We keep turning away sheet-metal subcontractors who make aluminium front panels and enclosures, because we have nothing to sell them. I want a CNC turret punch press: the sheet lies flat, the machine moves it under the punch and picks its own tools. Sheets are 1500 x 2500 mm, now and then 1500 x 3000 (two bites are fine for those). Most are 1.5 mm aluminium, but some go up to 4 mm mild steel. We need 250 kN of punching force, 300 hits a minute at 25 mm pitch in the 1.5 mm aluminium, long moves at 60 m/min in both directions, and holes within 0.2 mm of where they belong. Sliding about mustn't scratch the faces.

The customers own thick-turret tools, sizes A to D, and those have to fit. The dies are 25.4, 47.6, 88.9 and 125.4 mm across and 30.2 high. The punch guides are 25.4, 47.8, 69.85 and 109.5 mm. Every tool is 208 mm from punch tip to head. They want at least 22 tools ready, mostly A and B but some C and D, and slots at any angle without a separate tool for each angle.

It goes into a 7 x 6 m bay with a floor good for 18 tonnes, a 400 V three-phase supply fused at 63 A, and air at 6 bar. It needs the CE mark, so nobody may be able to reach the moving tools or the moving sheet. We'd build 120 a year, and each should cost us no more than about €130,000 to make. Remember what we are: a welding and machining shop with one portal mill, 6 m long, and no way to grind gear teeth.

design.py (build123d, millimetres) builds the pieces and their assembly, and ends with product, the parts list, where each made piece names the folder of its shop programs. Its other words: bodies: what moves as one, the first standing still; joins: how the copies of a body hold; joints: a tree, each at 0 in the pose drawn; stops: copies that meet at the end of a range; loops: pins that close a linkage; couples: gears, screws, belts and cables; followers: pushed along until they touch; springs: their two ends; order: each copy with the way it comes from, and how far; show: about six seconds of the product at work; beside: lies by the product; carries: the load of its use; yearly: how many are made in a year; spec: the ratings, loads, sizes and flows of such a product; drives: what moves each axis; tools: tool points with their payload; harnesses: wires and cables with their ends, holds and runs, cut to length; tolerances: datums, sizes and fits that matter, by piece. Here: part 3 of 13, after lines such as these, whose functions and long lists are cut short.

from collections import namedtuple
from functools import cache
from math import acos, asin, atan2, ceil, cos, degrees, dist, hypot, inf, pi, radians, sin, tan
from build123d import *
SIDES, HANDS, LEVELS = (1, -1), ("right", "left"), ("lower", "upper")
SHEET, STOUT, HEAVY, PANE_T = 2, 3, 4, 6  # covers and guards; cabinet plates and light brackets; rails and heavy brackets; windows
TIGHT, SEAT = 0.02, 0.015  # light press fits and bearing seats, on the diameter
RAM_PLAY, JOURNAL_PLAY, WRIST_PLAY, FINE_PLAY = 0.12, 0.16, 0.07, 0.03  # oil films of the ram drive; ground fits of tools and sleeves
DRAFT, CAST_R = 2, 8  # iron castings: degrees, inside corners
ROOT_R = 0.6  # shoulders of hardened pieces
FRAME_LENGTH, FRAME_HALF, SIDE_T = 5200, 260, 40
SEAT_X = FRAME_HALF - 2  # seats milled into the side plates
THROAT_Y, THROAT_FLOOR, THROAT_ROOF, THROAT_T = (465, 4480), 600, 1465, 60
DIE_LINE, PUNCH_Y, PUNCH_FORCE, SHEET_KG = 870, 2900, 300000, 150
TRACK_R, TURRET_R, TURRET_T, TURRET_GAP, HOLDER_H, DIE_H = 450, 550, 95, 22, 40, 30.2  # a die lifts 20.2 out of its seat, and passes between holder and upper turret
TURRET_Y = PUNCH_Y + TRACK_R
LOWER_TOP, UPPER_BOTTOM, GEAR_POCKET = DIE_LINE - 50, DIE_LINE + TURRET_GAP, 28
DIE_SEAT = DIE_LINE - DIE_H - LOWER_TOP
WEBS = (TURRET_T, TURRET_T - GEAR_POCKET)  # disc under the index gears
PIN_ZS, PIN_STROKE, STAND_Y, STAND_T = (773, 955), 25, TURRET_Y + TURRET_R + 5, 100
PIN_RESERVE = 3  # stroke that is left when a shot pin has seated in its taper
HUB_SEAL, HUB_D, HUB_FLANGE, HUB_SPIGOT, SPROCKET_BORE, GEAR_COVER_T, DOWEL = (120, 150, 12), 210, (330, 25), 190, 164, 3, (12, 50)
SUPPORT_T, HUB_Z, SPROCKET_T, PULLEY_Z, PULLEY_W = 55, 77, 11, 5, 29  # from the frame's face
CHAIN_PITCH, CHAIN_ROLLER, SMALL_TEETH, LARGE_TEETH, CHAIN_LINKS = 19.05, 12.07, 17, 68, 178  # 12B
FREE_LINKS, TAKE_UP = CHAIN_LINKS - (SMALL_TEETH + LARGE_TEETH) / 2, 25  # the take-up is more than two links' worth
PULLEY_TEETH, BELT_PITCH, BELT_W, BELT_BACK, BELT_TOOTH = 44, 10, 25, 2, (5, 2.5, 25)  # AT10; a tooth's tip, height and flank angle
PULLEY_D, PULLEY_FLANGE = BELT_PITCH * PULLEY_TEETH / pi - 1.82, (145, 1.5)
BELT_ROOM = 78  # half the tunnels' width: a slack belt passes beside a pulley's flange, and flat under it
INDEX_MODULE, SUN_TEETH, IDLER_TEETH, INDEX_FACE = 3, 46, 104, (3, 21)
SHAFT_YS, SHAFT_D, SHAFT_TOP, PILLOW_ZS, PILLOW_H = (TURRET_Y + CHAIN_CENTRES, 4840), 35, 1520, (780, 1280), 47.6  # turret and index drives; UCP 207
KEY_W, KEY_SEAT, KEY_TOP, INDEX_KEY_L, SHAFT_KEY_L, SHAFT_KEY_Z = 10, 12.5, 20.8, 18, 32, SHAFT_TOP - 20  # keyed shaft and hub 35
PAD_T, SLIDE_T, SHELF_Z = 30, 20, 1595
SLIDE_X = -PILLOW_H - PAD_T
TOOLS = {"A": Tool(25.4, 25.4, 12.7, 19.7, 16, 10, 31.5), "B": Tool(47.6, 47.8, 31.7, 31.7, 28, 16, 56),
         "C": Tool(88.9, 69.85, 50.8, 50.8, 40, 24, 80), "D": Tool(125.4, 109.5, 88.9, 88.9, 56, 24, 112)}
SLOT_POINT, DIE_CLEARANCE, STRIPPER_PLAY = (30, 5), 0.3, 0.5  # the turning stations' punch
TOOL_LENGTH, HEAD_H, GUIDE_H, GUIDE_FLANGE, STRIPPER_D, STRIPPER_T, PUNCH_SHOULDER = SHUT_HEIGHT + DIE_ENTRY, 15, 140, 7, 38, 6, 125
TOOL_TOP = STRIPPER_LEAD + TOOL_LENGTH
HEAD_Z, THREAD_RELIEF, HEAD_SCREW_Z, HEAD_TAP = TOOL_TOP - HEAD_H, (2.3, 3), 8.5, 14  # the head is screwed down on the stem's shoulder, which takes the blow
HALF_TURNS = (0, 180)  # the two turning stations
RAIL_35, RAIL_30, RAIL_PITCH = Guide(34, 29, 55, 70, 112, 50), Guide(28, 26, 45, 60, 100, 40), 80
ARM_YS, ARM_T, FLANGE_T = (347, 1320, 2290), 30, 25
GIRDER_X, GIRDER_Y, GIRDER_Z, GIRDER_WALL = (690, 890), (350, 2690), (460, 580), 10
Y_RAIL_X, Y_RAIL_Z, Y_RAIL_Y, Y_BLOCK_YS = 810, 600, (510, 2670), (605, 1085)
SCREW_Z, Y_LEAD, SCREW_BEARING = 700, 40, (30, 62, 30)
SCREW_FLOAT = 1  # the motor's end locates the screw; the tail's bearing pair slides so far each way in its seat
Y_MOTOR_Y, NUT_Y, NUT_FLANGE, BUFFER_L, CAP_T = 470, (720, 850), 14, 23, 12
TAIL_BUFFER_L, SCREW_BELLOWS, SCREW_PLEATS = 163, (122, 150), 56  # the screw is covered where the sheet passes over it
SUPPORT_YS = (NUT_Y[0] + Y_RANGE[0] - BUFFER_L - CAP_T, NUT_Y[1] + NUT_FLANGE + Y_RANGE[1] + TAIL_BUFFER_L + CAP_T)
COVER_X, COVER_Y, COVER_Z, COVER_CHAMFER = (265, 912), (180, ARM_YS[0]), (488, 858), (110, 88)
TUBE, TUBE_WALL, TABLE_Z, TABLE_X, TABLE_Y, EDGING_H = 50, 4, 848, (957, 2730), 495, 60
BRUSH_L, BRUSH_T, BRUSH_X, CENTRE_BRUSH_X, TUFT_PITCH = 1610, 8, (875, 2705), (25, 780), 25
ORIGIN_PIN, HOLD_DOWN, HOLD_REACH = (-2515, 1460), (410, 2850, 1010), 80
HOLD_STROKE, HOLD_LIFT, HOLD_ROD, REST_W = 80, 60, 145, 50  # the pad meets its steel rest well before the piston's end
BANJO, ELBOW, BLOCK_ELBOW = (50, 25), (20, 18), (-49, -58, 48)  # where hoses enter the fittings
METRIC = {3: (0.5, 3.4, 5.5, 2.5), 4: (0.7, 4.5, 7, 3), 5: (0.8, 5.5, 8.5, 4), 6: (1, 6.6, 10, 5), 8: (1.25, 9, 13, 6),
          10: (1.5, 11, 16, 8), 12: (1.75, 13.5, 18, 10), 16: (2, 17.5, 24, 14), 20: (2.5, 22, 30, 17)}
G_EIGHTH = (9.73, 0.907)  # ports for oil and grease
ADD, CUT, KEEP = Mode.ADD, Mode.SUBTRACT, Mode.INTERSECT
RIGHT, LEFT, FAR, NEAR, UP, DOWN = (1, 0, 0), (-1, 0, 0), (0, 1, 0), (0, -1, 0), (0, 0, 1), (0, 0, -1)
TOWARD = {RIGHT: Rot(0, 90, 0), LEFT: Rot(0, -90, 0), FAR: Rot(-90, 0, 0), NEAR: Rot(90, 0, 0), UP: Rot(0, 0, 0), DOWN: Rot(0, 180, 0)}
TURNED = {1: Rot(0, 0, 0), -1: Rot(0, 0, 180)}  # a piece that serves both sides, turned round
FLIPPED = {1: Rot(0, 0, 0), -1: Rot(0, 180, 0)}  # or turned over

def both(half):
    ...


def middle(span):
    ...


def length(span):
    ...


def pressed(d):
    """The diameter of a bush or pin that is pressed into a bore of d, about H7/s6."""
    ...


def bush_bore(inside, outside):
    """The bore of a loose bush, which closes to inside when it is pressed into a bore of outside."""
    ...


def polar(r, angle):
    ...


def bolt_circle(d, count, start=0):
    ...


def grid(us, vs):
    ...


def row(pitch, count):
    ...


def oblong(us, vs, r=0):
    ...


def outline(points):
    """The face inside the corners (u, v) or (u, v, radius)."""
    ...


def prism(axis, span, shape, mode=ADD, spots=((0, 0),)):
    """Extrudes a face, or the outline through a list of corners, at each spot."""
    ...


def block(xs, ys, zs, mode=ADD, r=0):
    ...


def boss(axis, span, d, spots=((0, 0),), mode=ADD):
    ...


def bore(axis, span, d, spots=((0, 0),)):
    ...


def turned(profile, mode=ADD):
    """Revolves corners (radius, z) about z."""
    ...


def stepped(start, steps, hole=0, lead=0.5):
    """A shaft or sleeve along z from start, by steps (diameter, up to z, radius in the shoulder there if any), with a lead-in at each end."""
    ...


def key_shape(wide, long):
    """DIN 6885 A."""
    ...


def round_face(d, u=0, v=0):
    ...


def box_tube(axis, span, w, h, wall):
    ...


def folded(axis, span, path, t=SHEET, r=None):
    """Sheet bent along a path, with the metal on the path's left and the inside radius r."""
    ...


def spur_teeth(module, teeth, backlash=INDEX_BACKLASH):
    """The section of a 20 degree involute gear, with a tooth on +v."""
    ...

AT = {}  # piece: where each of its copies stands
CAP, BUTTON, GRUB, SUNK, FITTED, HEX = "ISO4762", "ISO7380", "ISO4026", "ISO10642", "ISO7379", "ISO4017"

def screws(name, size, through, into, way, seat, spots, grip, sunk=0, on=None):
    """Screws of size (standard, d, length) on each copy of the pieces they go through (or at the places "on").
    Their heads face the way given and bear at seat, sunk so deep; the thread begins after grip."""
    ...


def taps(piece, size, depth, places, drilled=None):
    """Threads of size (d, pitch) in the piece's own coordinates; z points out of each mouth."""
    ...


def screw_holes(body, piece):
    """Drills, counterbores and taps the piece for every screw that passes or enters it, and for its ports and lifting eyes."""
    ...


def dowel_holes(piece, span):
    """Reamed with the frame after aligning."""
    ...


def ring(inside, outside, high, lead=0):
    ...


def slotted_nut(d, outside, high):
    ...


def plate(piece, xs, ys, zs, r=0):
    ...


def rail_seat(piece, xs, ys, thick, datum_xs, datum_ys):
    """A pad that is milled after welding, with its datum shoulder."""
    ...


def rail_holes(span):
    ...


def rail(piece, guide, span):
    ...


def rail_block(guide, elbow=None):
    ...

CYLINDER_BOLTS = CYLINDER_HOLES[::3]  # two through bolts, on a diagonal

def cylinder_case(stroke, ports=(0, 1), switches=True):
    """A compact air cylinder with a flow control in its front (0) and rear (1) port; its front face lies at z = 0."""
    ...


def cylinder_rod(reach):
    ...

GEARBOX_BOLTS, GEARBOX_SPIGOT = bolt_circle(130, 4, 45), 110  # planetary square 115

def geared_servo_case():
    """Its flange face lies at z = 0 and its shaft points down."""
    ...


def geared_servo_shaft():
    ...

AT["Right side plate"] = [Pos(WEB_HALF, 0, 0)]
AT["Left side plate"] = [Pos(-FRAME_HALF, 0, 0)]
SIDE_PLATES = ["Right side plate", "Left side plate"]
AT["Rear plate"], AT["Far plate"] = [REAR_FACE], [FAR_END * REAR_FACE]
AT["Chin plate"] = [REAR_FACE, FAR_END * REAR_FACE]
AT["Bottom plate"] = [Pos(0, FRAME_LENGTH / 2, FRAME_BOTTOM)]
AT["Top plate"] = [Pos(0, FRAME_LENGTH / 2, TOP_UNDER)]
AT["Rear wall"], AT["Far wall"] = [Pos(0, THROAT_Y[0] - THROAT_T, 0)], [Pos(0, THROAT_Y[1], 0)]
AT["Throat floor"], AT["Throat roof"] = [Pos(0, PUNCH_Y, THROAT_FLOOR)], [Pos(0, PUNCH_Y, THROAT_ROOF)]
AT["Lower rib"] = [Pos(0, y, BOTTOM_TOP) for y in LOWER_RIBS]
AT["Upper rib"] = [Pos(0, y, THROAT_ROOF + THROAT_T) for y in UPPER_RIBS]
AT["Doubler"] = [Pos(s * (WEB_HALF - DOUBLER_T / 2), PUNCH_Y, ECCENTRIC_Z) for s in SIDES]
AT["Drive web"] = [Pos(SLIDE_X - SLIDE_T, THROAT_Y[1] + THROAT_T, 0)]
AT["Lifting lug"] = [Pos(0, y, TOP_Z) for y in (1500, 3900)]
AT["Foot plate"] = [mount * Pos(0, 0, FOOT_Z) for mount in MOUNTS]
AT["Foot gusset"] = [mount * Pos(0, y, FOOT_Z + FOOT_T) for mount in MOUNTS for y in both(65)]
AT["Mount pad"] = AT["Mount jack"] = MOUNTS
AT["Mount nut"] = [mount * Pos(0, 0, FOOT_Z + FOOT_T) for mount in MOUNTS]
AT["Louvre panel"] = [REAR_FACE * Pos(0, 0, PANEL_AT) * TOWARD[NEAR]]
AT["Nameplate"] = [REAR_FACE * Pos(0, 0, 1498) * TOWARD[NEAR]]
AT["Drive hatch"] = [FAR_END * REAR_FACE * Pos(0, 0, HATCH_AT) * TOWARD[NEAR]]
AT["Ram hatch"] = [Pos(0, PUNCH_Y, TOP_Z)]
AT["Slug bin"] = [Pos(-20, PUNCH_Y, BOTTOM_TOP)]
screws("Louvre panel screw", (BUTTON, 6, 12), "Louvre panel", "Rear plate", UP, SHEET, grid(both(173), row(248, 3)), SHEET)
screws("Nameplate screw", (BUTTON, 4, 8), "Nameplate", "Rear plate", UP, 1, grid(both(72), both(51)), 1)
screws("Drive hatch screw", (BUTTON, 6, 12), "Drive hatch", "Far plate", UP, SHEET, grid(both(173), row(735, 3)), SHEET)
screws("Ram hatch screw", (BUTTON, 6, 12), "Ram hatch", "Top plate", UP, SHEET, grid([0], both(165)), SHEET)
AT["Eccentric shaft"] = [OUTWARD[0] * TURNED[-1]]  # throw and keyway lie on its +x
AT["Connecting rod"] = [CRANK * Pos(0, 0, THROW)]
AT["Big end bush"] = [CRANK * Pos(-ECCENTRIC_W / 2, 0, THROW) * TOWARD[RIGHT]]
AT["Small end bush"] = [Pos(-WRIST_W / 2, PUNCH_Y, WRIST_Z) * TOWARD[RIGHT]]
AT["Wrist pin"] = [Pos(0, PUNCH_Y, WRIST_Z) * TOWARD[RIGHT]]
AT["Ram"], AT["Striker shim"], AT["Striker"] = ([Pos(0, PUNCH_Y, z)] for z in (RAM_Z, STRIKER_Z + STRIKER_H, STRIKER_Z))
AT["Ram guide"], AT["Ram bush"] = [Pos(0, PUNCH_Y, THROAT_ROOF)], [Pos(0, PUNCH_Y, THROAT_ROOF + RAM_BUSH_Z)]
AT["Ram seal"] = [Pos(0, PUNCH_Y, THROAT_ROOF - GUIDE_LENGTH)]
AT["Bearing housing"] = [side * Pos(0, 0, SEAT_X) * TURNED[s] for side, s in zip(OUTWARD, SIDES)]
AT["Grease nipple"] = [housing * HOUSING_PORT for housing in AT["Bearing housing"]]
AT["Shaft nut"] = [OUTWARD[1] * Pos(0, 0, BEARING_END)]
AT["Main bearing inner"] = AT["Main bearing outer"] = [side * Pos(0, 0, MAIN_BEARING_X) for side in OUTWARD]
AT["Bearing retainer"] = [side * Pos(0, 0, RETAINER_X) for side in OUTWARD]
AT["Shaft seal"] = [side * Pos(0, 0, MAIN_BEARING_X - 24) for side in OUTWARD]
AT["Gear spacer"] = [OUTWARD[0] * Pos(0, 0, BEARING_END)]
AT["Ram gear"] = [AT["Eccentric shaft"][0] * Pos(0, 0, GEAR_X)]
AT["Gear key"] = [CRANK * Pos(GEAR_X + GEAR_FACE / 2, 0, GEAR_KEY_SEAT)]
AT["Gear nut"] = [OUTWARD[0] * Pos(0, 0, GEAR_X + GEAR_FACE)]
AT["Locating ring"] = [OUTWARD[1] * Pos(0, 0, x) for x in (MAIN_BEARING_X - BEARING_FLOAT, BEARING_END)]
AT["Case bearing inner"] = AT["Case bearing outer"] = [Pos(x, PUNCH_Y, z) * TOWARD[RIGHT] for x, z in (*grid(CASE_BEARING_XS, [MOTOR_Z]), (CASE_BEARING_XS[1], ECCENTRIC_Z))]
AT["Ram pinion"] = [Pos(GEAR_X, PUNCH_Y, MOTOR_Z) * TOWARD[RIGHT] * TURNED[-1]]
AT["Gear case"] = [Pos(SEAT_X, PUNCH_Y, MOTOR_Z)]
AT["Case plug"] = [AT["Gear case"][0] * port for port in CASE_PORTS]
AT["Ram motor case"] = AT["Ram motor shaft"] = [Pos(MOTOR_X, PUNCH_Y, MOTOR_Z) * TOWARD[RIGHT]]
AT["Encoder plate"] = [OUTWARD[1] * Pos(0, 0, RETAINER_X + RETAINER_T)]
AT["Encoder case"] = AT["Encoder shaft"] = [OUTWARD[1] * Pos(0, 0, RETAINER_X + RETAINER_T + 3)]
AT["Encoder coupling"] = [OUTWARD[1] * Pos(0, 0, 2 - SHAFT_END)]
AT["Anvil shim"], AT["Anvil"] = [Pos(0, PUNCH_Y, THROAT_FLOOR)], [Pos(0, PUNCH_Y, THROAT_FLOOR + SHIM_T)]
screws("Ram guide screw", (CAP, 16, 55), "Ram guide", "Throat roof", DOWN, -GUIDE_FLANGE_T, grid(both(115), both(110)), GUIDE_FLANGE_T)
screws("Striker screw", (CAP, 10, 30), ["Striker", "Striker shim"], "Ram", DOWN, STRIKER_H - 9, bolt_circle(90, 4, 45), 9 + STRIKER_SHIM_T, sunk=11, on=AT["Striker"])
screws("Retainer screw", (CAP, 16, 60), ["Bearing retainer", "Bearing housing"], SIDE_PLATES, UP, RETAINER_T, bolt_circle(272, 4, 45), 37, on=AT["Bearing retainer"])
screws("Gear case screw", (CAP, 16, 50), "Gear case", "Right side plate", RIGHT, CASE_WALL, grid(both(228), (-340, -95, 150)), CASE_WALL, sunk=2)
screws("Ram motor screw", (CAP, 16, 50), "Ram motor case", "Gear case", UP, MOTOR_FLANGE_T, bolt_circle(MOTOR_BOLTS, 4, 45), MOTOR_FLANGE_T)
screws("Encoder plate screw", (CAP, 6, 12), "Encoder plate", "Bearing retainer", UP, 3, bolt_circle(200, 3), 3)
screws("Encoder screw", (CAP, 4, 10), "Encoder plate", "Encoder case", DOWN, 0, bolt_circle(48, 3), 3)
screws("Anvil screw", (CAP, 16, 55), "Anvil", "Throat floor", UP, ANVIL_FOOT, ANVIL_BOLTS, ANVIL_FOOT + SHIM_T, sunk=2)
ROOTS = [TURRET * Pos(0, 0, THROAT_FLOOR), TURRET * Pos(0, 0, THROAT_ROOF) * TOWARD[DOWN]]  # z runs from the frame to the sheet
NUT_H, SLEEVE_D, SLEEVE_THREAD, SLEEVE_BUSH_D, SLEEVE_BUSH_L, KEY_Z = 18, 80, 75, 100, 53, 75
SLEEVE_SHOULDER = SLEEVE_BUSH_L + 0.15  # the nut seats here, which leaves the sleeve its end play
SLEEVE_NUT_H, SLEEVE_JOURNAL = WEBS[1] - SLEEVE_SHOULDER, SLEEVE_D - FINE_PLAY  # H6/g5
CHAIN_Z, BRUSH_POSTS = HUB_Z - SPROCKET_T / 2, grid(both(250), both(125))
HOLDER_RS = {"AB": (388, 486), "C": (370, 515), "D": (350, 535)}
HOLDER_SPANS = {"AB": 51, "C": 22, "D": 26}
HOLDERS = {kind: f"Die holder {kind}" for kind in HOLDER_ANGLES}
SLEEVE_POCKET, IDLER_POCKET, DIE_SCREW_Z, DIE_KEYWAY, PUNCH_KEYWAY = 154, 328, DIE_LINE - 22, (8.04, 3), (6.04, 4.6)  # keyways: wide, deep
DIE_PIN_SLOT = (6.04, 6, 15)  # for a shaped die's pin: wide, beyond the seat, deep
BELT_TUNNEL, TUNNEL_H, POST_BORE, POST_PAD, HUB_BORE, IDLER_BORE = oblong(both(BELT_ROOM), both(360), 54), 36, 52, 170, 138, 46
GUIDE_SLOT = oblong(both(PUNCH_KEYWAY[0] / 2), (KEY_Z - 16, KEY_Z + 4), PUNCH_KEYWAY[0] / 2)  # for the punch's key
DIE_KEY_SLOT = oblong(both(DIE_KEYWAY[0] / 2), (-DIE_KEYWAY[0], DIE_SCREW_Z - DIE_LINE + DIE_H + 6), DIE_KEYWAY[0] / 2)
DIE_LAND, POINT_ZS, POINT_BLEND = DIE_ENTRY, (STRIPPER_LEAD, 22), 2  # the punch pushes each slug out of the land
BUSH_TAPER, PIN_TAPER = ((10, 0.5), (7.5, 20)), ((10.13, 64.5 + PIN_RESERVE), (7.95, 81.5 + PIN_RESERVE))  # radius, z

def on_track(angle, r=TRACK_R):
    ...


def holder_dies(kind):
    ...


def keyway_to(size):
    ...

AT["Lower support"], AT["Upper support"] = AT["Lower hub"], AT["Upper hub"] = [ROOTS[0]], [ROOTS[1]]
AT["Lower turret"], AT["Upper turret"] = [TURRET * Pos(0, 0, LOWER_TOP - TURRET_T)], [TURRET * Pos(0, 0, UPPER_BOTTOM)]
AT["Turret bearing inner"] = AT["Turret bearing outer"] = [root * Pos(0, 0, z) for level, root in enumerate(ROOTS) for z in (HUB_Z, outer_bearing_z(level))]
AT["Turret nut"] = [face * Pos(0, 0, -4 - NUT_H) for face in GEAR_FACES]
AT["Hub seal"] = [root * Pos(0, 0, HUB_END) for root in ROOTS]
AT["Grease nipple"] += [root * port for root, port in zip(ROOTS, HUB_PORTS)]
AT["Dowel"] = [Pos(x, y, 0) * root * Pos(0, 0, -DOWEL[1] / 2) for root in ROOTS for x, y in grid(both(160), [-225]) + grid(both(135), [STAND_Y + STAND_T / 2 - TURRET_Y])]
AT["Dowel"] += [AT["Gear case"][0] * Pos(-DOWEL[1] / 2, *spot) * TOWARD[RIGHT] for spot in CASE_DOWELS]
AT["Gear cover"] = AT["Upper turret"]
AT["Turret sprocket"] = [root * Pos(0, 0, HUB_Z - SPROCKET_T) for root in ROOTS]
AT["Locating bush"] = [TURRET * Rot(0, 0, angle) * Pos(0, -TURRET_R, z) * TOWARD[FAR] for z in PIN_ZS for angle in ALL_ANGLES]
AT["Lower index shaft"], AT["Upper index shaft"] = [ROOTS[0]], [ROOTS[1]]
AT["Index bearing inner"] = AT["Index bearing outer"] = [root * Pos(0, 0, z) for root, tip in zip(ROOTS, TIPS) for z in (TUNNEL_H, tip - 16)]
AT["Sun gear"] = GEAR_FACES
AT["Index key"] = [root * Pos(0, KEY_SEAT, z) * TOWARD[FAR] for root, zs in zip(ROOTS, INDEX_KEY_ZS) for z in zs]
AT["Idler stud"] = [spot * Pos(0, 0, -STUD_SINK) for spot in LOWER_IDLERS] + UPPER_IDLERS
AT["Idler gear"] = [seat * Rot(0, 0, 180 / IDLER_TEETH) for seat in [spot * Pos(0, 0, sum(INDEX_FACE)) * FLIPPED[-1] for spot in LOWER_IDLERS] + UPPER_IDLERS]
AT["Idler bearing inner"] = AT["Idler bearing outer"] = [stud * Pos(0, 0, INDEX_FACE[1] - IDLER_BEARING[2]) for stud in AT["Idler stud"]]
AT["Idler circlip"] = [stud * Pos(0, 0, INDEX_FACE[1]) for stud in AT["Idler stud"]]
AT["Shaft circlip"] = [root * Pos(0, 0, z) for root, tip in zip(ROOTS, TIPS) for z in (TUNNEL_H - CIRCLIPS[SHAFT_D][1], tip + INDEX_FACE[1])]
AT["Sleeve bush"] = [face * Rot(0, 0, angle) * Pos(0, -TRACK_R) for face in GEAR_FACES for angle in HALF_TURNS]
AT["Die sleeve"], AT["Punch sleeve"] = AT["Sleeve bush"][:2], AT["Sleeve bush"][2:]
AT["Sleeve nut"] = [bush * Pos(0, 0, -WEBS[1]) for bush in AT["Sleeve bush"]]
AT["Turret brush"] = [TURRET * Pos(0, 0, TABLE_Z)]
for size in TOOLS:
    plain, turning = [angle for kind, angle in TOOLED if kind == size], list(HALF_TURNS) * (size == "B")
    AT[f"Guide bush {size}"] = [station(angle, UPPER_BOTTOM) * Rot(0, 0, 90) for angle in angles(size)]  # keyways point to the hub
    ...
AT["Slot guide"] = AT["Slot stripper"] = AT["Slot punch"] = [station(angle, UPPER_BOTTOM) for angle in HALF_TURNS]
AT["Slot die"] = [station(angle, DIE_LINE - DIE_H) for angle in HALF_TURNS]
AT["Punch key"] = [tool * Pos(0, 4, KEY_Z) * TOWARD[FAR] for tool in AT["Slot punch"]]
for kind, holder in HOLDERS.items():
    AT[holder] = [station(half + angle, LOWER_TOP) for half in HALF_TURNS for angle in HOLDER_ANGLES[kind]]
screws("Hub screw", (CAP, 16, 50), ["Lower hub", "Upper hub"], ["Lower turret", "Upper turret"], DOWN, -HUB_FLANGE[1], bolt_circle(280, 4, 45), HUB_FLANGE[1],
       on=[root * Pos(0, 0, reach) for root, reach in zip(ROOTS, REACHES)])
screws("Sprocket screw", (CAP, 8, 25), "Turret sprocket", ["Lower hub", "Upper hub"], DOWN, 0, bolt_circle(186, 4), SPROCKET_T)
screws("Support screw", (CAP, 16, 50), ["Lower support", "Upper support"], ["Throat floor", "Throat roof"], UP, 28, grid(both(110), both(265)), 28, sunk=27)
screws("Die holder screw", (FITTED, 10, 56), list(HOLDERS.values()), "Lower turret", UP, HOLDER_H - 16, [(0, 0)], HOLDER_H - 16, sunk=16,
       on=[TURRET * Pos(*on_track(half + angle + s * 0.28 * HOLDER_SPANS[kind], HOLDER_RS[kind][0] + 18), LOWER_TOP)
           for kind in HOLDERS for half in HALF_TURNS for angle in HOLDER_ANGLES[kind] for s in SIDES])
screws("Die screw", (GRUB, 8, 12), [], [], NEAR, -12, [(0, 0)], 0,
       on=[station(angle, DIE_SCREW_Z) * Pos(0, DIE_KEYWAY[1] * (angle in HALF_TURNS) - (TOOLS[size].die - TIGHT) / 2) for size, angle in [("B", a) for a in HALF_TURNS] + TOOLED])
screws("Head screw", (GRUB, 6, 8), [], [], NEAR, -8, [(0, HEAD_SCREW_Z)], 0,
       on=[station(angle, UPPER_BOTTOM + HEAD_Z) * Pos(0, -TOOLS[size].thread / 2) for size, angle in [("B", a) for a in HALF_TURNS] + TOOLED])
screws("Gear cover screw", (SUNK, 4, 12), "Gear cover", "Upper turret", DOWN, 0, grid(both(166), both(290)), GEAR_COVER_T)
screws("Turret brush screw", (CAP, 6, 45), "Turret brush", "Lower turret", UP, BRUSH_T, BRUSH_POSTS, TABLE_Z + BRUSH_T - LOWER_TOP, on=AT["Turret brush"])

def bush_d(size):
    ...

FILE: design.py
def make_sleeve_bush():
    with BuildPart() as bush:
        stepped(-SLEEVE_BUSH_L, [(pressed(SLEEVE_BUSH_D), 0), (124, INDEX_FACE[0])], bush_bore(SLEEVE_D, SLEEVE_BUSH_D))
        bore("z", [z - SLEEVE_BUSH_L / 2 for z in both(5)], SLEEVE_D + 3)  # holds grease
    return bush.part


def geared_sleeve(top):
    stepped(-WEBS[1], [(SLEEVE_THREAD, -SLEEVE_SHOULDER - 3), (SLEEVE_THREAD - 3, -SLEEVE_SHOULDER),
                       (SLEEVE_JOURNAL, INDEX_FACE[0], ROOT_R), (SLEEVE_BUSH_D, INDEX_FACE[1], ROOT_R), (SLEEVE_JOURNAL, top)], lead=1)  # M75 x 2
    prism("z", INDEX_FACE, spur_teeth(INDEX_MODULE, SUN_TEETH))


def die_seat(size, angle=0):
    """A pocket for a turret die, with its slug hole, about a station's middle."""
    tool = TOOLS[size]
    with Locations(Pos(0, TRACK_R) * Rot(0, 0, angle) * Pos(0, -TRACK_R)):
        Cylinder(round(tool.point + 3) / 2, 200, mode=CUT)
        with Locations((0, 0, DIE_SEAT + DIE_H / 2)):
            Cylinder(tool.die / 2, DIE_H, mode=CUT)


def make_die_sleeve():
    with BuildPart() as sleeve:
        geared_sleeve(HOLDER_H)
        die_seat("B")
        screw_holes(sleeve, "Die sleeve")
    return sleeve.part


def make_punch_sleeve():
    with BuildPart() as sleeve:
        geared_sleeve(GEAR_POCKET)
        bore("z", both(TURRET_T), TOOLS["B"].guide)
        block(both(PUNCH_KEYWAY[0] / 2), (0, keyway_to("B")), both(TURRET_T), CUT)
    return sleeve.part


def make_sleeve_nut():
    return slotted_nut(SLEEVE_THREAD, 98, SLEEVE_NUT_H)


def die_pin_slot(size, angle):
    """The keyway on the hub's side of a die's seat."""
    wide, reach, _ = DIE_PIN_SLOT
    place = Pos(0, TRACK_R) * Rot(0, 0, angle) * Pos(0, TOOLS[size].die / 2 - TRACK_R)
    return [(*tuple((place * Pos(x, y)).position)[:2], r) for x, y, r in oblong(both(wide / 2), both(reach), 2.9)]


def die_holder(kind):
    inner, outer = HOLDER_RS[kind]
    with BuildPart() as holder:
        boss("z", (0, HOLDER_H), 2 * outer, [(0, TRACK_R)])
        bore("z", (0, HOLDER_H), 2 * inner, [(0, TRACK_R)])
        prism("z", (0, HOLDER_H), [(0, 0), *(on_track(angle, 2 * outer) for angle in both(HOLDER_SPANS[kind] / 2))], KEEP, [(0, TRACK_R)])
        for size, angle in holder_dies(kind):
            die_seat(size, angle)
            prism("z", (HOLDER_H - DIE_PIN_SLOT[2], HOLDER_H), die_pin_slot(size, angle), CUT)
        screw_holes(holder, HOLDERS[kind])
    return holder.part


def make_die_holder_ab():
    return die_holder("AB")


def make_die_holder_c():
    return die_holder("C")


def make_die_holder_d():
    return die_holder("D")


def point(size, slot, span, more=0, mode=ADD):
    """The punch's point, or an opening that is larger by more."""
    if slot:
        block(both((SLOT_POINT[0] + more) / 2), both((SLOT_POINT[1] + more) / 2), span, mode, (SLOT_POINT[1] + more) / 2)
    else:
        boss("z", span, TOOLS[size].point + more, mode=mode)


def guide_bush(size):
    with BuildPart() as bush:
        stepped(0, [(pressed(bush_d(size)), TURRET_T)], bush_bore(TOOLS[size].guide, bush_d(size)))
        block((0, keyway_to(size)), both(PUNCH_KEYWAY[0] / 2), (0, TURRET_T), CUT)  # for a shaped tool's key
    return bush.part


def guide(size, slot=False):
    tool = TOOLS[size]
    with BuildPart() as body:
        stepped(0, [(tool.guide - FINE_PLAY, GUIDE_H - GUIDE_FLANGE, ROOT_R), (bush_d(size), GUIDE_H)], tool.stem + 1)
        bore("z", (0, PUNCH_SHOULDER), tool.body + FINE_PLAY)
        if slot:
            bore("z", (0, STRIPPER_T), STRIPPER_D)
            prism("y", (0, tool.guide), GUIDE_SLOT, CUT)
    return body.part


def punch(size, slot=False):
    tool = TOOLS[size]
    with BuildPart() as body:
        stepped(POINT_ZS[1], [(tool.body, PUNCH_SHOULDER, ROOT_R), (tool.stem, HEAD_Z), (tool.thread - THREAD_RELIEF[0], HEAD_Z + THREAD_RELIEF[1]), (tool.thread, TOOL_TOP - 1)], lead=0.8)
        point(size, slot, (POINT_ZS[0], POINT_ZS[1] + 1))
        if tool.point < tool.body:
            stepped(POINT_ZS[0], [(tool.point, POINT_ZS[1], POINT_BLEND), (tool.body - 2, POINT_ZS[1] + 1)], lead=0)
        if slot:
            bore("y", (4, tool.body), 6 - TIGHT, [(0, KEY_Z)])
    return body.part


def punch_head(size):
    tool = TOOLS[size]
    with BuildPart() as head:
        stepped(0, [(tool.head, HEAD_H)], tool.thread)
        bore("y", (-tool.head, -tool.thread / 2 - HEAD_TAP), 8, [(0, HEAD_SCREW_Z)])  # reaches the set screw, and takes a pin spanner
        screw_holes(head, f"Punch head {size}")
    return head.part


def die(size, slot=False):
    with BuildPart() as body:
        stepped(0, [(TOOLS[size].die - TIGHT, DIE_H)], lead=1)  # turret die A to D
        point(size, slot, (0, DIE_H), DIE_CLEARANCE, CUT)
        point(size, slot, (0, DIE_H - DIE_LAND), 2, CUT)  # relief
        if slot:  # the set screw keys it
            rim = (TOOLS[size].die - TIGHT) / 2
            prism("y", (-rim, DIE_KEYWAY[1] - rim), DIE_KEY_SLOT, CUT)
    return body.part


def lifter_spring(size):
    return ring(bush_d(size) - 12, bush_d(size) - 3, GUIDE_H - GUIDE_FLANGE - TURRET_T)


def stripping_spring(size):
    tool = TOOLS[size]
    return ring(tool.stem + 0.5, tool.head, HEAD_Z - GUIDE_H)


def make_guide_bush_a():
    return guide_bush("A")


def make_guide_bush_b():
    return guide_bush("B")


def make_guide_bush_c():
    return guide_bush("C")


def make_guide_bush_d():
    return guide_bush("D")


def make_guide_a():
    return guide("A")


def make_guide_b():
    return guide("B")


def make_guide_c():
    return guide("C")


def make_guide_d():
    return guide("D")


def make_punch_a():
    return punch("A")


def make_punch_b():
    return punch("B")


def make_punch_c():
    return punch("C")


def make_punch_d():
    return punch("D")


def make_punch_head_a():
    return punch_head("A")


def make_punch_head_b():
    return punch_head("B")


def make_punch_head_c():
    return punch_head("C")


def make_punch_head_d():
    return punch_head("D")


def make_die_a():
    return die("A")


def make_die_b():
    return die("B")


def make_die_c():
    return die("C")


def make_die_d():
    return die("D")


def make_lifter_spring_a():
    return lifter_spring("A")


def make_lifter_spring_b():
    return lifter_spring("B")


def make_lifter_spring_c():
    return lifter_spring("C")


def make_lifter_spring_d():
    return lifter_spring("D")


def make_stripping_spring_a():
    return stripping_spring("A")


def make_stripping_spring_b():
    return stripping_spring("B")


def make_stripping_spring_c():
    return stripping_spring("C")


def make_stripping_spring_d():
    return stripping_spring("D")


def make_slot_guide():
    return guide("B", slot=True)


def make_slot_stripper():
    with BuildPart() as body:
        stepped(0, [(pressed(STRIPPER_D), STRIPPER_T)])
        point("B", True, (0, STRIPPER_T), STRIPPER_PLAY, CUT)
    return body.part


def make_slot_punch():
    return punch("B", slot=True)


def make_slot_die():
    return die("B", slot=True)


def make_punch_key():
    return ring(0, 6, 24, 0.4)


def make_turret_brush():
    with BuildPart() as brush:
        boss("z", (0, BRUSH_T), 2 * (HOLDER_RS["D"][0] - 2))
        for half in HALF_TURNS:  # two wings between the holders cover the index gears
            for r, span in ((HOLDER_RS["C"][0] - 2, both(30)), (TURRET_R - 5, both(12))):
                prism("z", (0, BRUSH_T), round_face(2 * r) & outline([(0, 0), *(on_track(half + angle, 2 * r) for angle in span)]))
        bore("z", (0, BRUSH_T), SLEEVE_D + 1, [on_track(angle) for angle in HALF_TURNS])
        prism("z", (0, BRUSH_T / 2), oblong(both(4), both(45)), CUT, [on_track(angle, TURRET_R - 40) for angle in HALF_TURNS])  # for the key of the die's screw
        boss("z", (LOWER_TOP - TABLE_Z, 0), 20, BRUSH_POSTS)  # its feet stand beside the index gears
        screw_holes(brush, "Turret brush")
        gaps = [(*spot, 16) for spot in BRUSH_POSTS]
        tufts([strip for x in row(TUFT_PITCH, 26) for strip in parted(x, both((330 ** 2 - x * x) ** 0.5), gaps)])
    return brush.part


# Shot pins and hold-downs
HOLD_BRACKET_T, STAND_FOOT, SHOT_PIN_D, PIN_BORE, PIN_BUSH = 20, 40, 32, 36, (42, 80)
AT["Lower pin stand"], AT["Upper pin stand"] = ([Pos(0, STAND_Y - TURRET_Y, 0) * root] for root in ROOTS)
PIN_AXES = [Pos(0, STAND_Y + STAND_T, z) * TOWARD[NEAR] for z in PIN_ZS]
AT["Pin cylinder"], AT["Pin rod"] = [axis * TURNED[-1] for axis in PIN_AXES], [axis * Pos(0, 0, -15 - PIN_RESERVE) for axis in PIN_AXES]
AT["Shot pin"], AT["Pin bush"] = [axis * Pos(0, 0, 40 - PIN_RESERVE) for axis in PIN_AXES], [axis * Pos(0, 0, 20) for axis in PIN_AXES]
AT["Hold-down bracket"] = [Pos(s * HOLD_DOWN[0], *HOLD_DOWN[1:]) * TURNED[s] for s in SIDES]
AT["Hold-down cylinder"] = [bracket * TOWARD[DOWN] * Rot(0, 0, 180) for bracket in AT["Hold-down bracket"]]
AT["Hold-down rod"] = [case * Pos(0, 0, -15 - HOLD_STROKE) for case in AT["Hold-down cylinder"]]
AT["Hold-down pad"] = [rod * Pos(0, 0, HOLD_ROD) for rod in AT["Hold-down rod"]]
AT["Hold-down rest"] = [Pos(s * HOLD_DOWN[0], HOLD_DOWN[1], DIE_LINE) * TURNED[s] for s in SIDES]
REST_ROOT, REST_TAB, REST_TAB_ZS, REST_BEVEL = FRAME_HALF - HOLD_DOWN[0], 24, (-515, -305), (8, 4)

REST_CROWN = [(s * u, z) for s in SIDES for u, z in [(REST_W / 2, -REST_BEVEL[1]), (REST_W / 2 - REST_BEVEL[0], 0)][::s]]  # sheet and jaws ride up its bevels
REST_SCREW_ZS = (REST_TAB_ZS[1] - 25, REST_TAB_ZS[0] + 25)
# At each start the carriage runs both clamps under this sensor; the control then bars strokes within their dead zones.
AT["Clamp sensor"] = [Pos(HOLD_REACH + HOLD_BRACKET_T / 2 - HOLD_DOWN[0], HOLD_DOWN[1] - 45, HOLD_DOWN[2] + 60)]
screws("Pin stand screw", (CAP, 16, 65), ["Lower pin stand", "Upper pin stand"], ["Throat floor", "Throat roof"], UP, STAND_FOOT, [(-170, 25), (170, 75)], STAND_FOOT, sunk=2)
screws("Pin cylinder screw", (CAP, 6, 80), "Pin cylinder", ["Lower pin stand", "Upper pin stand"], DOWN, -PIN_STROKE - 45, CYLINDER_BOLTS, PIN_STROKE + 45)
screws("Hold-down bracket screw", (CAP, 12, 40), "Hold-down bracket", "Throat roof", DOWN, THROAT_ROOF - HOLD_DOWN[2] - HOLD_BRACKET_T, grid([195 - HOLD_DOWN[0]], both(25)), HOLD_BRACKET_T)
screws("Rest screw", (CAP, 12, 40), "Hold-down rest", SIDE_PLATES, RIGHT, REST_ROOT + REST_TAB, grid([0], REST_SCREW_ZS), REST_TAB)
screws("Clamp sensor screw", (CAP, 5, 20), "Clamp sensor", "Hold-down bracket", NEAR, -12, grid([0], both(16)), 12, sunk=18)
screws("Hold-down screw", (CAP, 6, 140), "Hold-down cylinder", "Hold-down bracket", DOWN, -HOLD_STROKE - 45, CYLINDER_BOLTS, HOLD_STROKE + 45)
for piece in ("Shot pin", "Hold-down pad", "Origin pin"):  # on the cylinders' rods
    taps(piece, (10, 1.5), 18, [TOWARD[DOWN]])


def pin_stand(piece, pin_z):
    half = [(BELT_ROOM, TUNNEL_H + 4, 10), (BELT_ROOM, 0), (195, 0), (195, STAND_FOOT + 2, 4), (100, STAND_FOOT + 2, 15), (100, 110), (45, pin_z + 42, 10)]
    with BuildPart() as stand:
        prism("y", (0, STAND_T), half + [(-p[0], *p[1:]) for p in half[::-1]])
        bore("y", (0, STAND_T), PIN_BORE, [(0, pin_z)])
        bore("y", (0, PIN_BUSH[1]), PIN_BUSH[0], [(0, pin_z)])
        dowel_holes(piece, (0, STAND_FOOT + 2))
        screw_holes(stand, piece)
    return stand.part


def make_lower_pin_stand():
    return pin_stand("Lower pin stand", PIN_ZS[0] - THROAT_FLOOR)


def make_upper_pin_stand():
    return pin_stand("Upper pin stand", THROAT_ROOF - PIN_ZS[1])


def make_pin_bush():
    return ring(bush_bore(SHOT_PIN_D, PIN_BUSH[0]), pressed(PIN_BUSH[0]), PIN_BUSH[1], 0.5)


def make_shot_pin():
    r = (SHOT_PIN_D - FINE_PLAY) / 2
    with BuildPart() as pin:
        turned([(0, 0), (r - 1, 0), (r, 1), (r, 62 + PIN_RESERVE), *PIN_TAPER, (0, PIN_TAPER[1][1])])
        screw_holes(pin, "Shot pin")
    return pin.part


def make_pin_cylinder():
    return cylinder_case(PIN_STROKE)


def make_pin_rod():
    return cylinder_rod(55)


def make_hold_down_bracket():
    high = THROAT_ROOF - HOLD_DOWN[2]
    with BuildPart() as bracket:
        folded("y", both(45), [(45, 0), (-HOLD_REACH, 0), (-HOLD_REACH, high), (160 - HOLD_DOWN[0], high)], HOLD_BRACKET_T, 2 * HOLD_BRACKET_T)
        bore("z", (-HOLD_BRACKET_T, 0), 22)
        screw_holes(bracket, "Hold-down bracket")
    return bracket.part


def make_hold_down_rest():
    """A knee on the frame's side; its post stands through the brush panel, level with the dies."""
    half, tab, (low, high) = REST_W / 2, REST_ROOT + REST_TAB, REST_TAB_ZS
    with BuildPart() as rest:
        prism("y", both(half), [(REST_ROOT, low), (tab, low), (tab, -460, 10), (half, -460, 40), *REST_CROWN, (-half, -360, 15), (tab, -360, 10), (tab, high), (REST_ROOT, high)])
        prism("x", (REST_ROOT, half), [(-half, low), (half, low), *REST_CROWN], KEEP)
        screw_holes(rest, "Hold-down rest")
        bore("x", both(half), 20, [(0, REST_SCREW_ZS[0])])  # for drill and key
    return rest.part


def make_clamp_sensor():
    return plate("Clamp sensor", both(10), (-30, 0), both(25))


def make_hold_down_cylinder():
    return cylinder_case(HOLD_STROKE)


def make_hold_down_rod():
    return cylinder_rod(HOLD_ROD)


def make_hold_down_pad():
    with BuildPart() as pad:
        stepped(0, [(45, 30)], lead=2)
        screw_holes(pad, "Hold-down pad")
    return pad.part


# Upright shafts in the far column: the first turns the turrets, the second the tools
UPRIGHTS = [Pos(0, y, 0) for y in SHAFT_YS]
SHAFT_ROOTS = [[Pos(0, y - TURRET_Y, 0) * root for root in ROOTS] for y in SHAFT_YS]
SLIDE_HALF, SLIDE_SLOTS, SLIDE_SLOT = 88, grid((-40, 60), (880, 1326)), oblong((-TAKE_UP - 6.5, 9.5), both(6.5), 6.5)
COLLAR_D, COLLAR_Z, COLLAR_SCREW, COLLAR_SEAT, COLLAR_HOLE = 82, (PULLEY_W + 1, PULLEY_W + 27), (27, PULLEY_W + 15), 12, (10, 11, 17)
AT["Tension plate"] = [shaft * Pos(SLIDE_X, 0, 0) for shaft in UPRIGHTS]
AT["Pillow pad"] = [shaft * Pos(SLIDE_X, 0, z) for shaft in UPRIGHTS for z in PILLOW_ZS]
AT["Motor shelf"] = [shaft * Pos(0, 0, SHELF_Z) for shaft in UPRIGHTS]
AT["Pillow block"] = AT["Pillow insert"] = [shaft * Pos(0, 0, z) for shaft in UPRIGHTS for z in PILLOW_ZS]
AT["Upright shaft"] = [shaft * Pos(0, 0, THROAT_FLOOR) for shaft in UPRIGHTS]
AT["Shaft coupling"] = [shaft * Pos(0, 0, SHAFT_TOP) for shaft in UPRIGHTS]
AT["Turret motor case"], AT["Index motor case"] = AT["Turret motor shaft"], AT["Index motor shaft"] = [[shelf] for shelf in AT["Motor shelf"]]
AT["Drive sprocket"] = [root * Pos(0, 0, HUB_Z - SPROCKET_T) for root in SHAFT_ROOTS[0]]
AT["Index pulley"], AT["Drive pulley"] = ([root * Pos(0, 0, PULLEY_Z) for root in roots] for roots in (ROOTS, SHAFT_ROOTS[1]))
AT["Shaft key"] = [shaft * Pos(0, KEY_SEAT, SHAFT_KEY_Z) * TOWARD[FAR] for shaft in UPRIGHTS]
AT["Turret chain"] = [root * Pos(0, 0, CHAIN_Z) for root in ROOTS]
AT["Index belt"] = [root * Pos(0, 0, PULLEY_Z + PULLEY_W / 2) for root in ROOTS]
screws("Tension plate screw", (CAP, 12, 40), [], "Drive web", RIGHT, 0, SLIDE_SLOTS, SLIDE_T, on=AT["Tension plate"])
JACK_Y = SHAFT_YS[0] - SLIDE_HALF - 90
screws("Chain jack screw", (HEX, 16, 90), [], "Far wall", NEAR, JACK_Y, grid([SLIDE_X - SLIDE_T / 2], PILLOW_ZS), THROAT_Y[1] - JACK_Y, on=[Pos()])
screws("Pillow block screw", (CAP, 16, 40), "Pillow block", "Pillow pad", RIGHT, 18 - PILLOW_H, grid(both(63.5), [0]), 18)
for wheel in ("Drive sprocket", "Drive pulley"):
    screws(f"{wheel} screw", (CAP, 10, 30), [], wheel, FAR, COLLAR_SEAT, [COLLAR_SCREW], COLLAR_SEAT + 1, sunk=26, on=AT[wheel])
screws("Insert screw", (GRUB, 6, 8), [], "Pillow insert", RIGHT, (SHAFT_D - TIGHT) / 2 + 8, [(0, 20.5)], 1.5, on=AT["Pillow insert"])
screws("Shelf motor screw", (CAP, 8, 25), ["Turret motor case", "Index motor case"], "Motor shelf", UP, 12, GEARBOX_BOLTS, 12)


def make_tension_plate():
    with BuildPart() as body:
        block((-SLIDE_T, 0), both(SLIDE_HALF), (730, SHELF_Z + 15))
        prism("x", (-SLIDE_T, 0), SLIDE_SLOT, CUT, SLIDE_SLOTS)  # take-up
    return body.part


def make_pillow_pad():
    return plate("Pillow pad", (0, PAD_T), both(85), both(25))


def make_motor_shelf():
    with BuildPart() as shelf:
        block((SLIDE_X, 75), both(80), (-20, 0))
        bore("z", (-20, 0), GEARBOX_SPIGOT)  # planetary square 115 mount
        screw_holes(shelf, "Motor shelf")
    return shelf.part


def make_pillow_block():
    with BuildPart() as housing:
        block((-PILLOW_H, 18 - PILLOW_H), both(83.5), both(24))
        prism("z", both(16), [(-PILLOW_H, -46), (46, -46, 45), (46, 46, 45), (-PILLOW_H, 46)])
        bore("z", both(24), 48)
        screw_holes(housing, "Pillow block")
    return housing.part


def make_pillow_insert():
    with BuildPart() as insert:
        stepped(-17.5, [(48, 25.4)], SHAFT_D)
        screw_holes(insert, "Pillow insert")
    return insert.part


def make_upright_shaft():
    top = SHAFT_TOP - THROAT_FLOOR
    with BuildPart() as shaft:
        stepped(PULLEY_Z, [(SHAFT_D - TIGHT, top)], lead=1)
        prism("y", (KEY_SEAT, KEY_TOP), key_shape(KEY_W, SHAFT_KEY_L), CUT, [(0, SHAFT_KEY_Z - THROAT_FLOOR)])  # keyed shaft 35
    return shaft.part


def make_shaft_key():
    return plate("Shaft key", both(KEY_W / 2), both(SHAFT_KEY_L / 2), (0, 8), KEY_W / 2)


def make_shaft_coupling():
    with BuildPart() as coupling:
        stepped(-40, [(68, -5), (60, 10), (68, 45)], 32)
        bore("z", (-40, 0), SHAFT_D)
        block(both(5), (0, KEY_TOP), (-40, 45), CUT)
    return coupling.part


def make_turret_motor_case():
    return geared_servo_case()


def make_turret_motor_shaft():
    return geared_servo_shaft()


def make_index_motor_case():
    return geared_servo_case()


def make_index_motor_shaft():
    return geared_servo_shaft()


def pitch_r(teeth):
    return CHAIN_PITCH / 2 / sin(pi / teeth)


def sprocket_teeth(teeth):
    """The section of a 12B sprocket, with a roller seat on +y."""
    r, seat, corners = pitch_r(teeth), CHAIN_ROLLER / 2 + 0.05, []
    apex, tip = r - seat / sin(radians(25)), r + 5
    flare = (tip - apex) * tan(radians(25))
    gap = [(tip, -flare, 0), (apex, 0, seat), (tip, flare, 0)]
    for k in range(teeth):
        corners += [(*polar(hypot(u, v), 90 + 360 * k / teeth + degrees(atan2(v, u))), radius) for u, v, radius in gap]
    return corners


def make_turret_sprocket():
    with BuildPart() as sprocket:
        prism("z", (0, SPROCKET_T), sprocket_teeth(LARGE_TEETH))
        bore("z", (0, SPROCKET_T), SPROCKET_BORE)
        screw_holes(sprocket, "Turret sprocket")
    return sprocket.part


def slit_collar():
    """A hub that clamps at any angle, so that the upper tools can be set over the lower."""
    low, high = COLLAR_Z
    boss("z", (0, high), COLLAR_D)
    bore("z", (0, high), SHAFT_D)
    block((0, COLLAR_D), both(COLLAR_D), (low, low + 2), CUT)
    block((0, COLLAR_D), both(1), COLLAR_Z, CUT)
    for start, d in zip((-COLLAR_D, 0, COLLAR_SEAT), COLLAR_HOLE):
        bore("y", (start, COLLAR_D), d, [COLLAR_SCREW])


def make_drive_sprocket():
    with BuildPart() as sprocket:
        prism("z", (0, SPROCKET_T), sprocket_teeth(SMALL_TEETH))
        slit_collar()
    return sprocket.part


def flanged_pulley():
    (flange_d, flange_t), (tip, high, flank) = PULLEY_FLANGE, BELT_TOOTH
    root, mouth = PULLEY_D / 2 - high, tip / 2 + high * tan(radians(flank))
    stepped(0, [(flange_d, flange_t), (PULLEY_D, PULLEY_W - flange_t), (flange_d, PULLEY_W)], SHAFT_D, 0)
    with BuildSketch(Plane.XY.offset(flange_t)) as gaps:
        with PolarLocations(root, PULLEY_TEETH):
            add(outline([(0, -tip / 2), (high, -mouth), (high, mouth), (0, tip / 2)]))
    extrude(gaps.sketch, PULLEY_W - 2 * flange_t, dir=UP, mode=CUT)


def make_drive_pulley():
    with BuildPart() as pulley:
        flanged_pulley()
        slit_collar()
    return pulley.part


def make_index_pulley():
    """Its own set screw M6 bears on the key, and is reached through a tooth gap."""
    point, spot = KEY_SEAT + 8, [(0, PULLEY_W / 2)]
    with BuildPart() as pulley:
        flanged_pulley()
        block(both(5), (0, KEY_TOP), (0, PULLEY_W), CUT)
        boss("y", (point, KEY_TOP), 4, spot)
        bore("y", (point + 12, PULLEY_D / 2), METRIC[6][1], spot)
        prism("y", (point + 9, point + 12), bolt_circle(3 / cos(pi / 6), 6), CUT, spot)
    return pulley.part


def loop(r0, r1, distance):
    """The face inside a band round two wheels, the second on +y."""
    lean = degrees(asin((r0 - r1) / distance))
    near = [Vector(polar(r0, a)) for a in (180 - lean, 270, lean)]
    far = [Vector(polar(r1, a)) + Vector(0, distance) for a in (lean, 90, 180 - lean)]
    return Face(Wire([Edge.make_three_point_arc(*near), Edge.make_line(near[2], far[0]), Edge.make_three_point_arc(*far), Edge.make_line(far[2], near[0])]))


def make_turret_chain():
    large, small, distance = pitch_r(LARGE_TEETH), pitch_r(SMALL_TEETH), SHAFT_YS[0] - TURRET_Y
    slope = (large - small) / distance
    near = [(x, y) for x, y in bolt_circle(2 * large, LARGE_TEETH, 90) if y < large * slope + CHAIN_PITCH / 2]
    far = [(x, y + distance) for x, y in bolt_circle(2 * small, SMALL_TEETH, 90) if y > small * slope - CHAIN_PITCH / 2]
    (x0, y0), (x1, y1) = max(near, key=lambda p: p[1]), min(far, key=lambda p: p[1])
    links = round(hypot(abs(x1) - abs(x0), y1 - y0) / CHAIN_PITCH)
    strands = [(s * (abs(x0) + (abs(x1) - abs(x0)) * k / links), y0 + (y1 - y0) * k / links) for s in SIDES for k in range(1, links)]
    with BuildPart() as chain:
        prism("z", both(9.5), loop(large + 8, small + 8, distance))  # link plates as two bands
        prism("z", both(9.5), loop(large - 8, small - 8, distance), CUT)
        block(both(2 * large), (-2 * large, 2 * distance), both(5.84), CUT)
        boss("z", both(5.84), CHAIN_ROLLER, near + far + strands)
    return chain.part


def make_index_belt():
    """Endless: its slack loop is drawn from the far column through the support's tunnel, and slipped over the free end of each pulley.
    The upper one first passes flat between the couplings and their shelves, with both motors off."""
    r, distance = PULLEY_D / 2, SHAFT_YS[1] - TURRET_Y
    with BuildPart() as belt:
        prism("z", both(BELT_W / 2), loop(r + BELT_BACK, r + BELT_BACK, distance))  # its back only
        prism("z", both(BELT_W / 2), loop(r, r, distance), CUT)
    return belt.part


# ---------------------------------------------------------------- Y axis
ARMS = [(s, y + ARM_T / 2) for s in SIDES for y in ARM_YS]
AT["Girder arm"] = [Pos(0, y, 0) * TURNED[s] for s, y in ARMS]
AT["Rail girder"] = [Pos(s * middle(GIRDER_X), middle(GIRDER_Y), middle(GIRDER_Z)) * FLIPPED[s] for s in SIDES]
AT["Rail pad"] = AT["Y rail"] = [Pos(s * Y_RAIL_X, middle(Y_RAIL_Y), Y_RAIL_Z) * Rot(0, 0, 90) for s in SIDES]
AT["Y block"] = [Pos(s * Y_RAIL_X, y, Y_RAIL_Z) * Rot(0, 0, s * 90) for s in SIDES for y in Y_BLOCK_YS]
SCREW_ENDS = [Pos(0, SUPPORT_YS[0], SCREW_Z) * TOWARD[NEAR], Pos(0, SUPPORT_YS[1], SCREW_Z) * TOWARD[FAR]]  # z runs outward
AT["Motor support"], AT["Tail support"] = ([Pos(0, y, SCREW_Z)] for y in SUPPORT_YS)
AT["Bearing cap"] = SCREW_ENDS
AT["Screw bearing inner"] = AT["Screw bearing outer"] = [SCREW_ENDS[0], SCREW_ENDS[1] * Pos(0, 0, SCREW_FLOAT)]
AT["Screw locknut"] = [bearing * Pos(0, 0, SCREW_BEARING[2]) for bearing in AT["Screw bearing inner"]]
AT["Y buffer"], AT["Tail buffer"] = ([end * Pos(0, 0, -CAP_T - long)] for end, long in zip(SCREW_ENDS, (BUFFER_L, TAIL_BUFFER_L)))
AT["Screw bellows"], SCREW_BELLOWS_L = [Pos(0, NUT_Y[1], SCREW_Z) * TOWARD[FAR]], SUPPORT_YS[1] - NUT_Y[1]
AT["Ball screw"] = [Pos(0, SUPPORT_YS[0], SCREW_Z) * TOWARD[FAR]]
AT["Ball nut"], AT["Nut housing"] = [Pos(0, NUT_Y[1], SCREW_Z) * TOWARD[FAR]], [Pos(0, middle(NUT_Y), SCREW_Z)]
AT["Y motor case"] = AT["Y motor shaft"] = [Pos(0, Y_MOTOR_Y, SCREW_Z) * TOWARD[NEAR]]
AT["Y coupling"] = [Pos(0, Y_MOTOR_Y + 82, SCREW_Z) * TOWARD[FAR]]
AT["Right low cover"], AT["Left low cover"] = ([Pos(s * COVER_X[0], COVER_Y[0], COVER_Z[0])] for s in SIDES)
AT["Low cover end"] = [Pos(s * (COVER_X[1] + SHEET / 2), COVER_Y[0], COVER_Z[0]) for s in SIDES]
COVER_L, COVER_D, COVER_H = length(COVER_X), length(COVER_Y), length(COVER_Z)
COVER_KNEE = COVER_H - COVER_CHAMFER[1]
SUPPORT_HALVES, MOTOR_BACK, TAIL_L, BEARING_WALL, COUPLING_ROOM, Y_SPIGOT = (85, 65), Y_MOTOR_Y - SUPPORT_YS[0], 90, 38, 96, 114.3
BEARING_SHOULDER, LOCKNUT_ROOM, COUPLING_WINDOW = 54, 80, oblong(both(30), (MOTOR_BACK + 40, MOTOR_BACK + 125), 12)
NUT_HALF, NUT_OIL_Y = 62, 15  # oil comes through the housing's side, outside the bellows, to a hole in the nut's body
NUT_PORT = Pos(NUT_HALF, NUT_OIL_Y, 0) * TOWARD[RIGHT]
taps("Nut housing", G_EIGHTH, 10, [NUT_PORT], 33)
AT["Arm flange"] = [Pos(s * SEAT_X, y + 70, 400) * FLIPPED[s] for s, y in ARMS]
screws("Arm screw", (CAP, 20, 55), "Arm flange", SIDE_PLATES, RIGHT, FLANGE_T, grid([10], row(135, 3)), FLANGE_T)
screws("Y rail screw", (CAP, 8, 30), "Y rail", "Rail pad", UP, 17, rail_holes(Y_RAIL_Y), 17, sunk=12)
screws("Screw support screw", (CAP, 16, 50), ["Motor support", "Tail support"], "Throat floor", UP, 25, grid(both(106), [0]), 25, sunk=3,
       on=[Pos(0, y, THROAT_FLOOR) for y in (Y_MOTOR_Y + 40, SUPPORT_YS[0] - 30, SUPPORT_YS[1] + 20, SUPPORT_YS[1] + 70)])
screws("Bearing cap screw", (CAP, 8, 25), "Bearing cap", ["Motor support", "Tail support"], DOWN, -CAP_T, bolt_circle(100, 4, 45), CAP_T)
screws("Ball nut screw", (CAP, 8, 30), "Ball nut", "Nut housing", UP, NUT_FLANGE, [polar(39, side + a) for side in (0, 180) for a in (-45, -15, 15, 45)], NUT_FLANGE)
screws("Y motor screw", (CAP, 12, 40), "Y motor case", "Motor support", UP, 18, bolt_circle(200, 4, 45), 18)
screws("Low cover screw", (CAP, 8, 16), ["Right low cover", "Left low cover"], "Girder arm", NEAR, COVER_Y[1] - SHEET, [(s * x, 446) for s in SIDES for x in (305, 755)], SHEET, on=[Pos()])
screws("Cover end screw", (BUTTON, 4, 8), "Low cover end", ["Right low cover", "Left low cover"], UP, SHEET, [(0, 0)], SHEET,
       on=[Pos(s * COVER_X[1], COVER_Y[0] + y, COVER_Z[0] + z) * TOWARD[(s, 0, 0)] for s in SIDES for y, z in ((14, 50), (14, 250), (138, COVER_H - 14))])


def make_girder_arm():
    root = SEAT_X + FLANGE_T
    with BuildPart() as arm:
        prism("y", both(ARM_T / 2), [(root, 230), (465, 230), (GIRDER_X[1] - 5, 415, 20), (GIRDER_X[1] - 5, GIRDER_Z[0]), (GIRDER_X[0], GIRDER_Z[0]), (GIRDER_X[0], 560), (root, 560)])
        prism("y", both(ARM_T), [(338, 293, 15), (442, 293, 15), (675, 410, 6), (675, 428, 6), (338, 428, 15)], CUT)
        screw_holes(arm, "Girder arm")
    return arm.part


def make_arm_flange():
    return plate("Arm flange", (0, FLANGE_T), (-85, 55), both(180))


def make_rail_girder():
    with BuildPart() as girder:
        box_tube("y", both(length(GIRDER_Y) / 2), length(GIRDER_X), length(GIRDER_Z), GIRDER_WALL)
        bore("x", (0, length(GIRDER_X)), 40, [(-250, 0)])  # vent and sling hook
        screw_holes(girder, "Rail girder")
    return girder.part


def make_rail_pad():
    xs = both(length(Y_RAIL_Y) / 2 + 10)
    return rail_seat("Rail pad", xs, both(35), Y_RAIL_Z - GIRDER_Z[1], xs, (RAIL_35.width / 2, 35))  # rail bed 35


def make_y_rail():
    return rail("Y rail", RAIL_35, Y_RAIL_Y)


def make_y_block():
    return rail_block(RAIL_35, BLOCK_ELBOW)


def support_section(half):
    """Of a screw support as cast, parted at x = 0; its foot is machined."""
    floor, slope = THROAT_FLOOR - SCREW_Z, tan(radians(DRAFT))
    side = [(125, floor), (125, floor + 27, 3), (half, floor + 27 + (125 - half) * slope, CAST_R), (half, half, 12)]
    return [*side, (0, half + half * slope), *((-p[0], *p[1:]) for p in side[::-1])]


def screw_support(span, half, room=0, play=0):
    prism("y", span, support_section(half))
    bore("y", span, BEARING_SHOULDER)
    bore("y", both(SCREW_BEARING[2] + room), SCREW_BEARING[1] + play)


def make_motor_support():
    with BuildPart() as body:
        screw_support((MOTOR_BACK, 0), SUPPORT_HALVES[0])
        bore("y", (MOTOR_BACK, -BEARING_WALL), COUPLING_ROOM)
        bore("y", (MOTOR_BACK, MOTOR_BACK + 4), Y_SPIGOT)  # servo 180 input
        prism("z", (0, 90), COUPLING_WINDOW, CUT)  # reaches the coupling's screws; takes a sling
        bore("z", (THROAT_FLOOR - SCREW_Z, 0), 7, grid(both(106), [MOTOR_BACK / 2]))  # hold it on the mill
        screw_holes(body, "Motor support")
    return body.part


def make_tail_support():
    with BuildPart() as body:
        screw_support((0, TAIL_L), SUPPORT_HALVES[1], 2 * SCREW_FLOAT, TIGHT)  # seat G6
        bore("y", (BEARING_WALL, TAIL_L), LOCKNUT_ROOM)
        screw_holes(body, "Tail support")
    return body.part
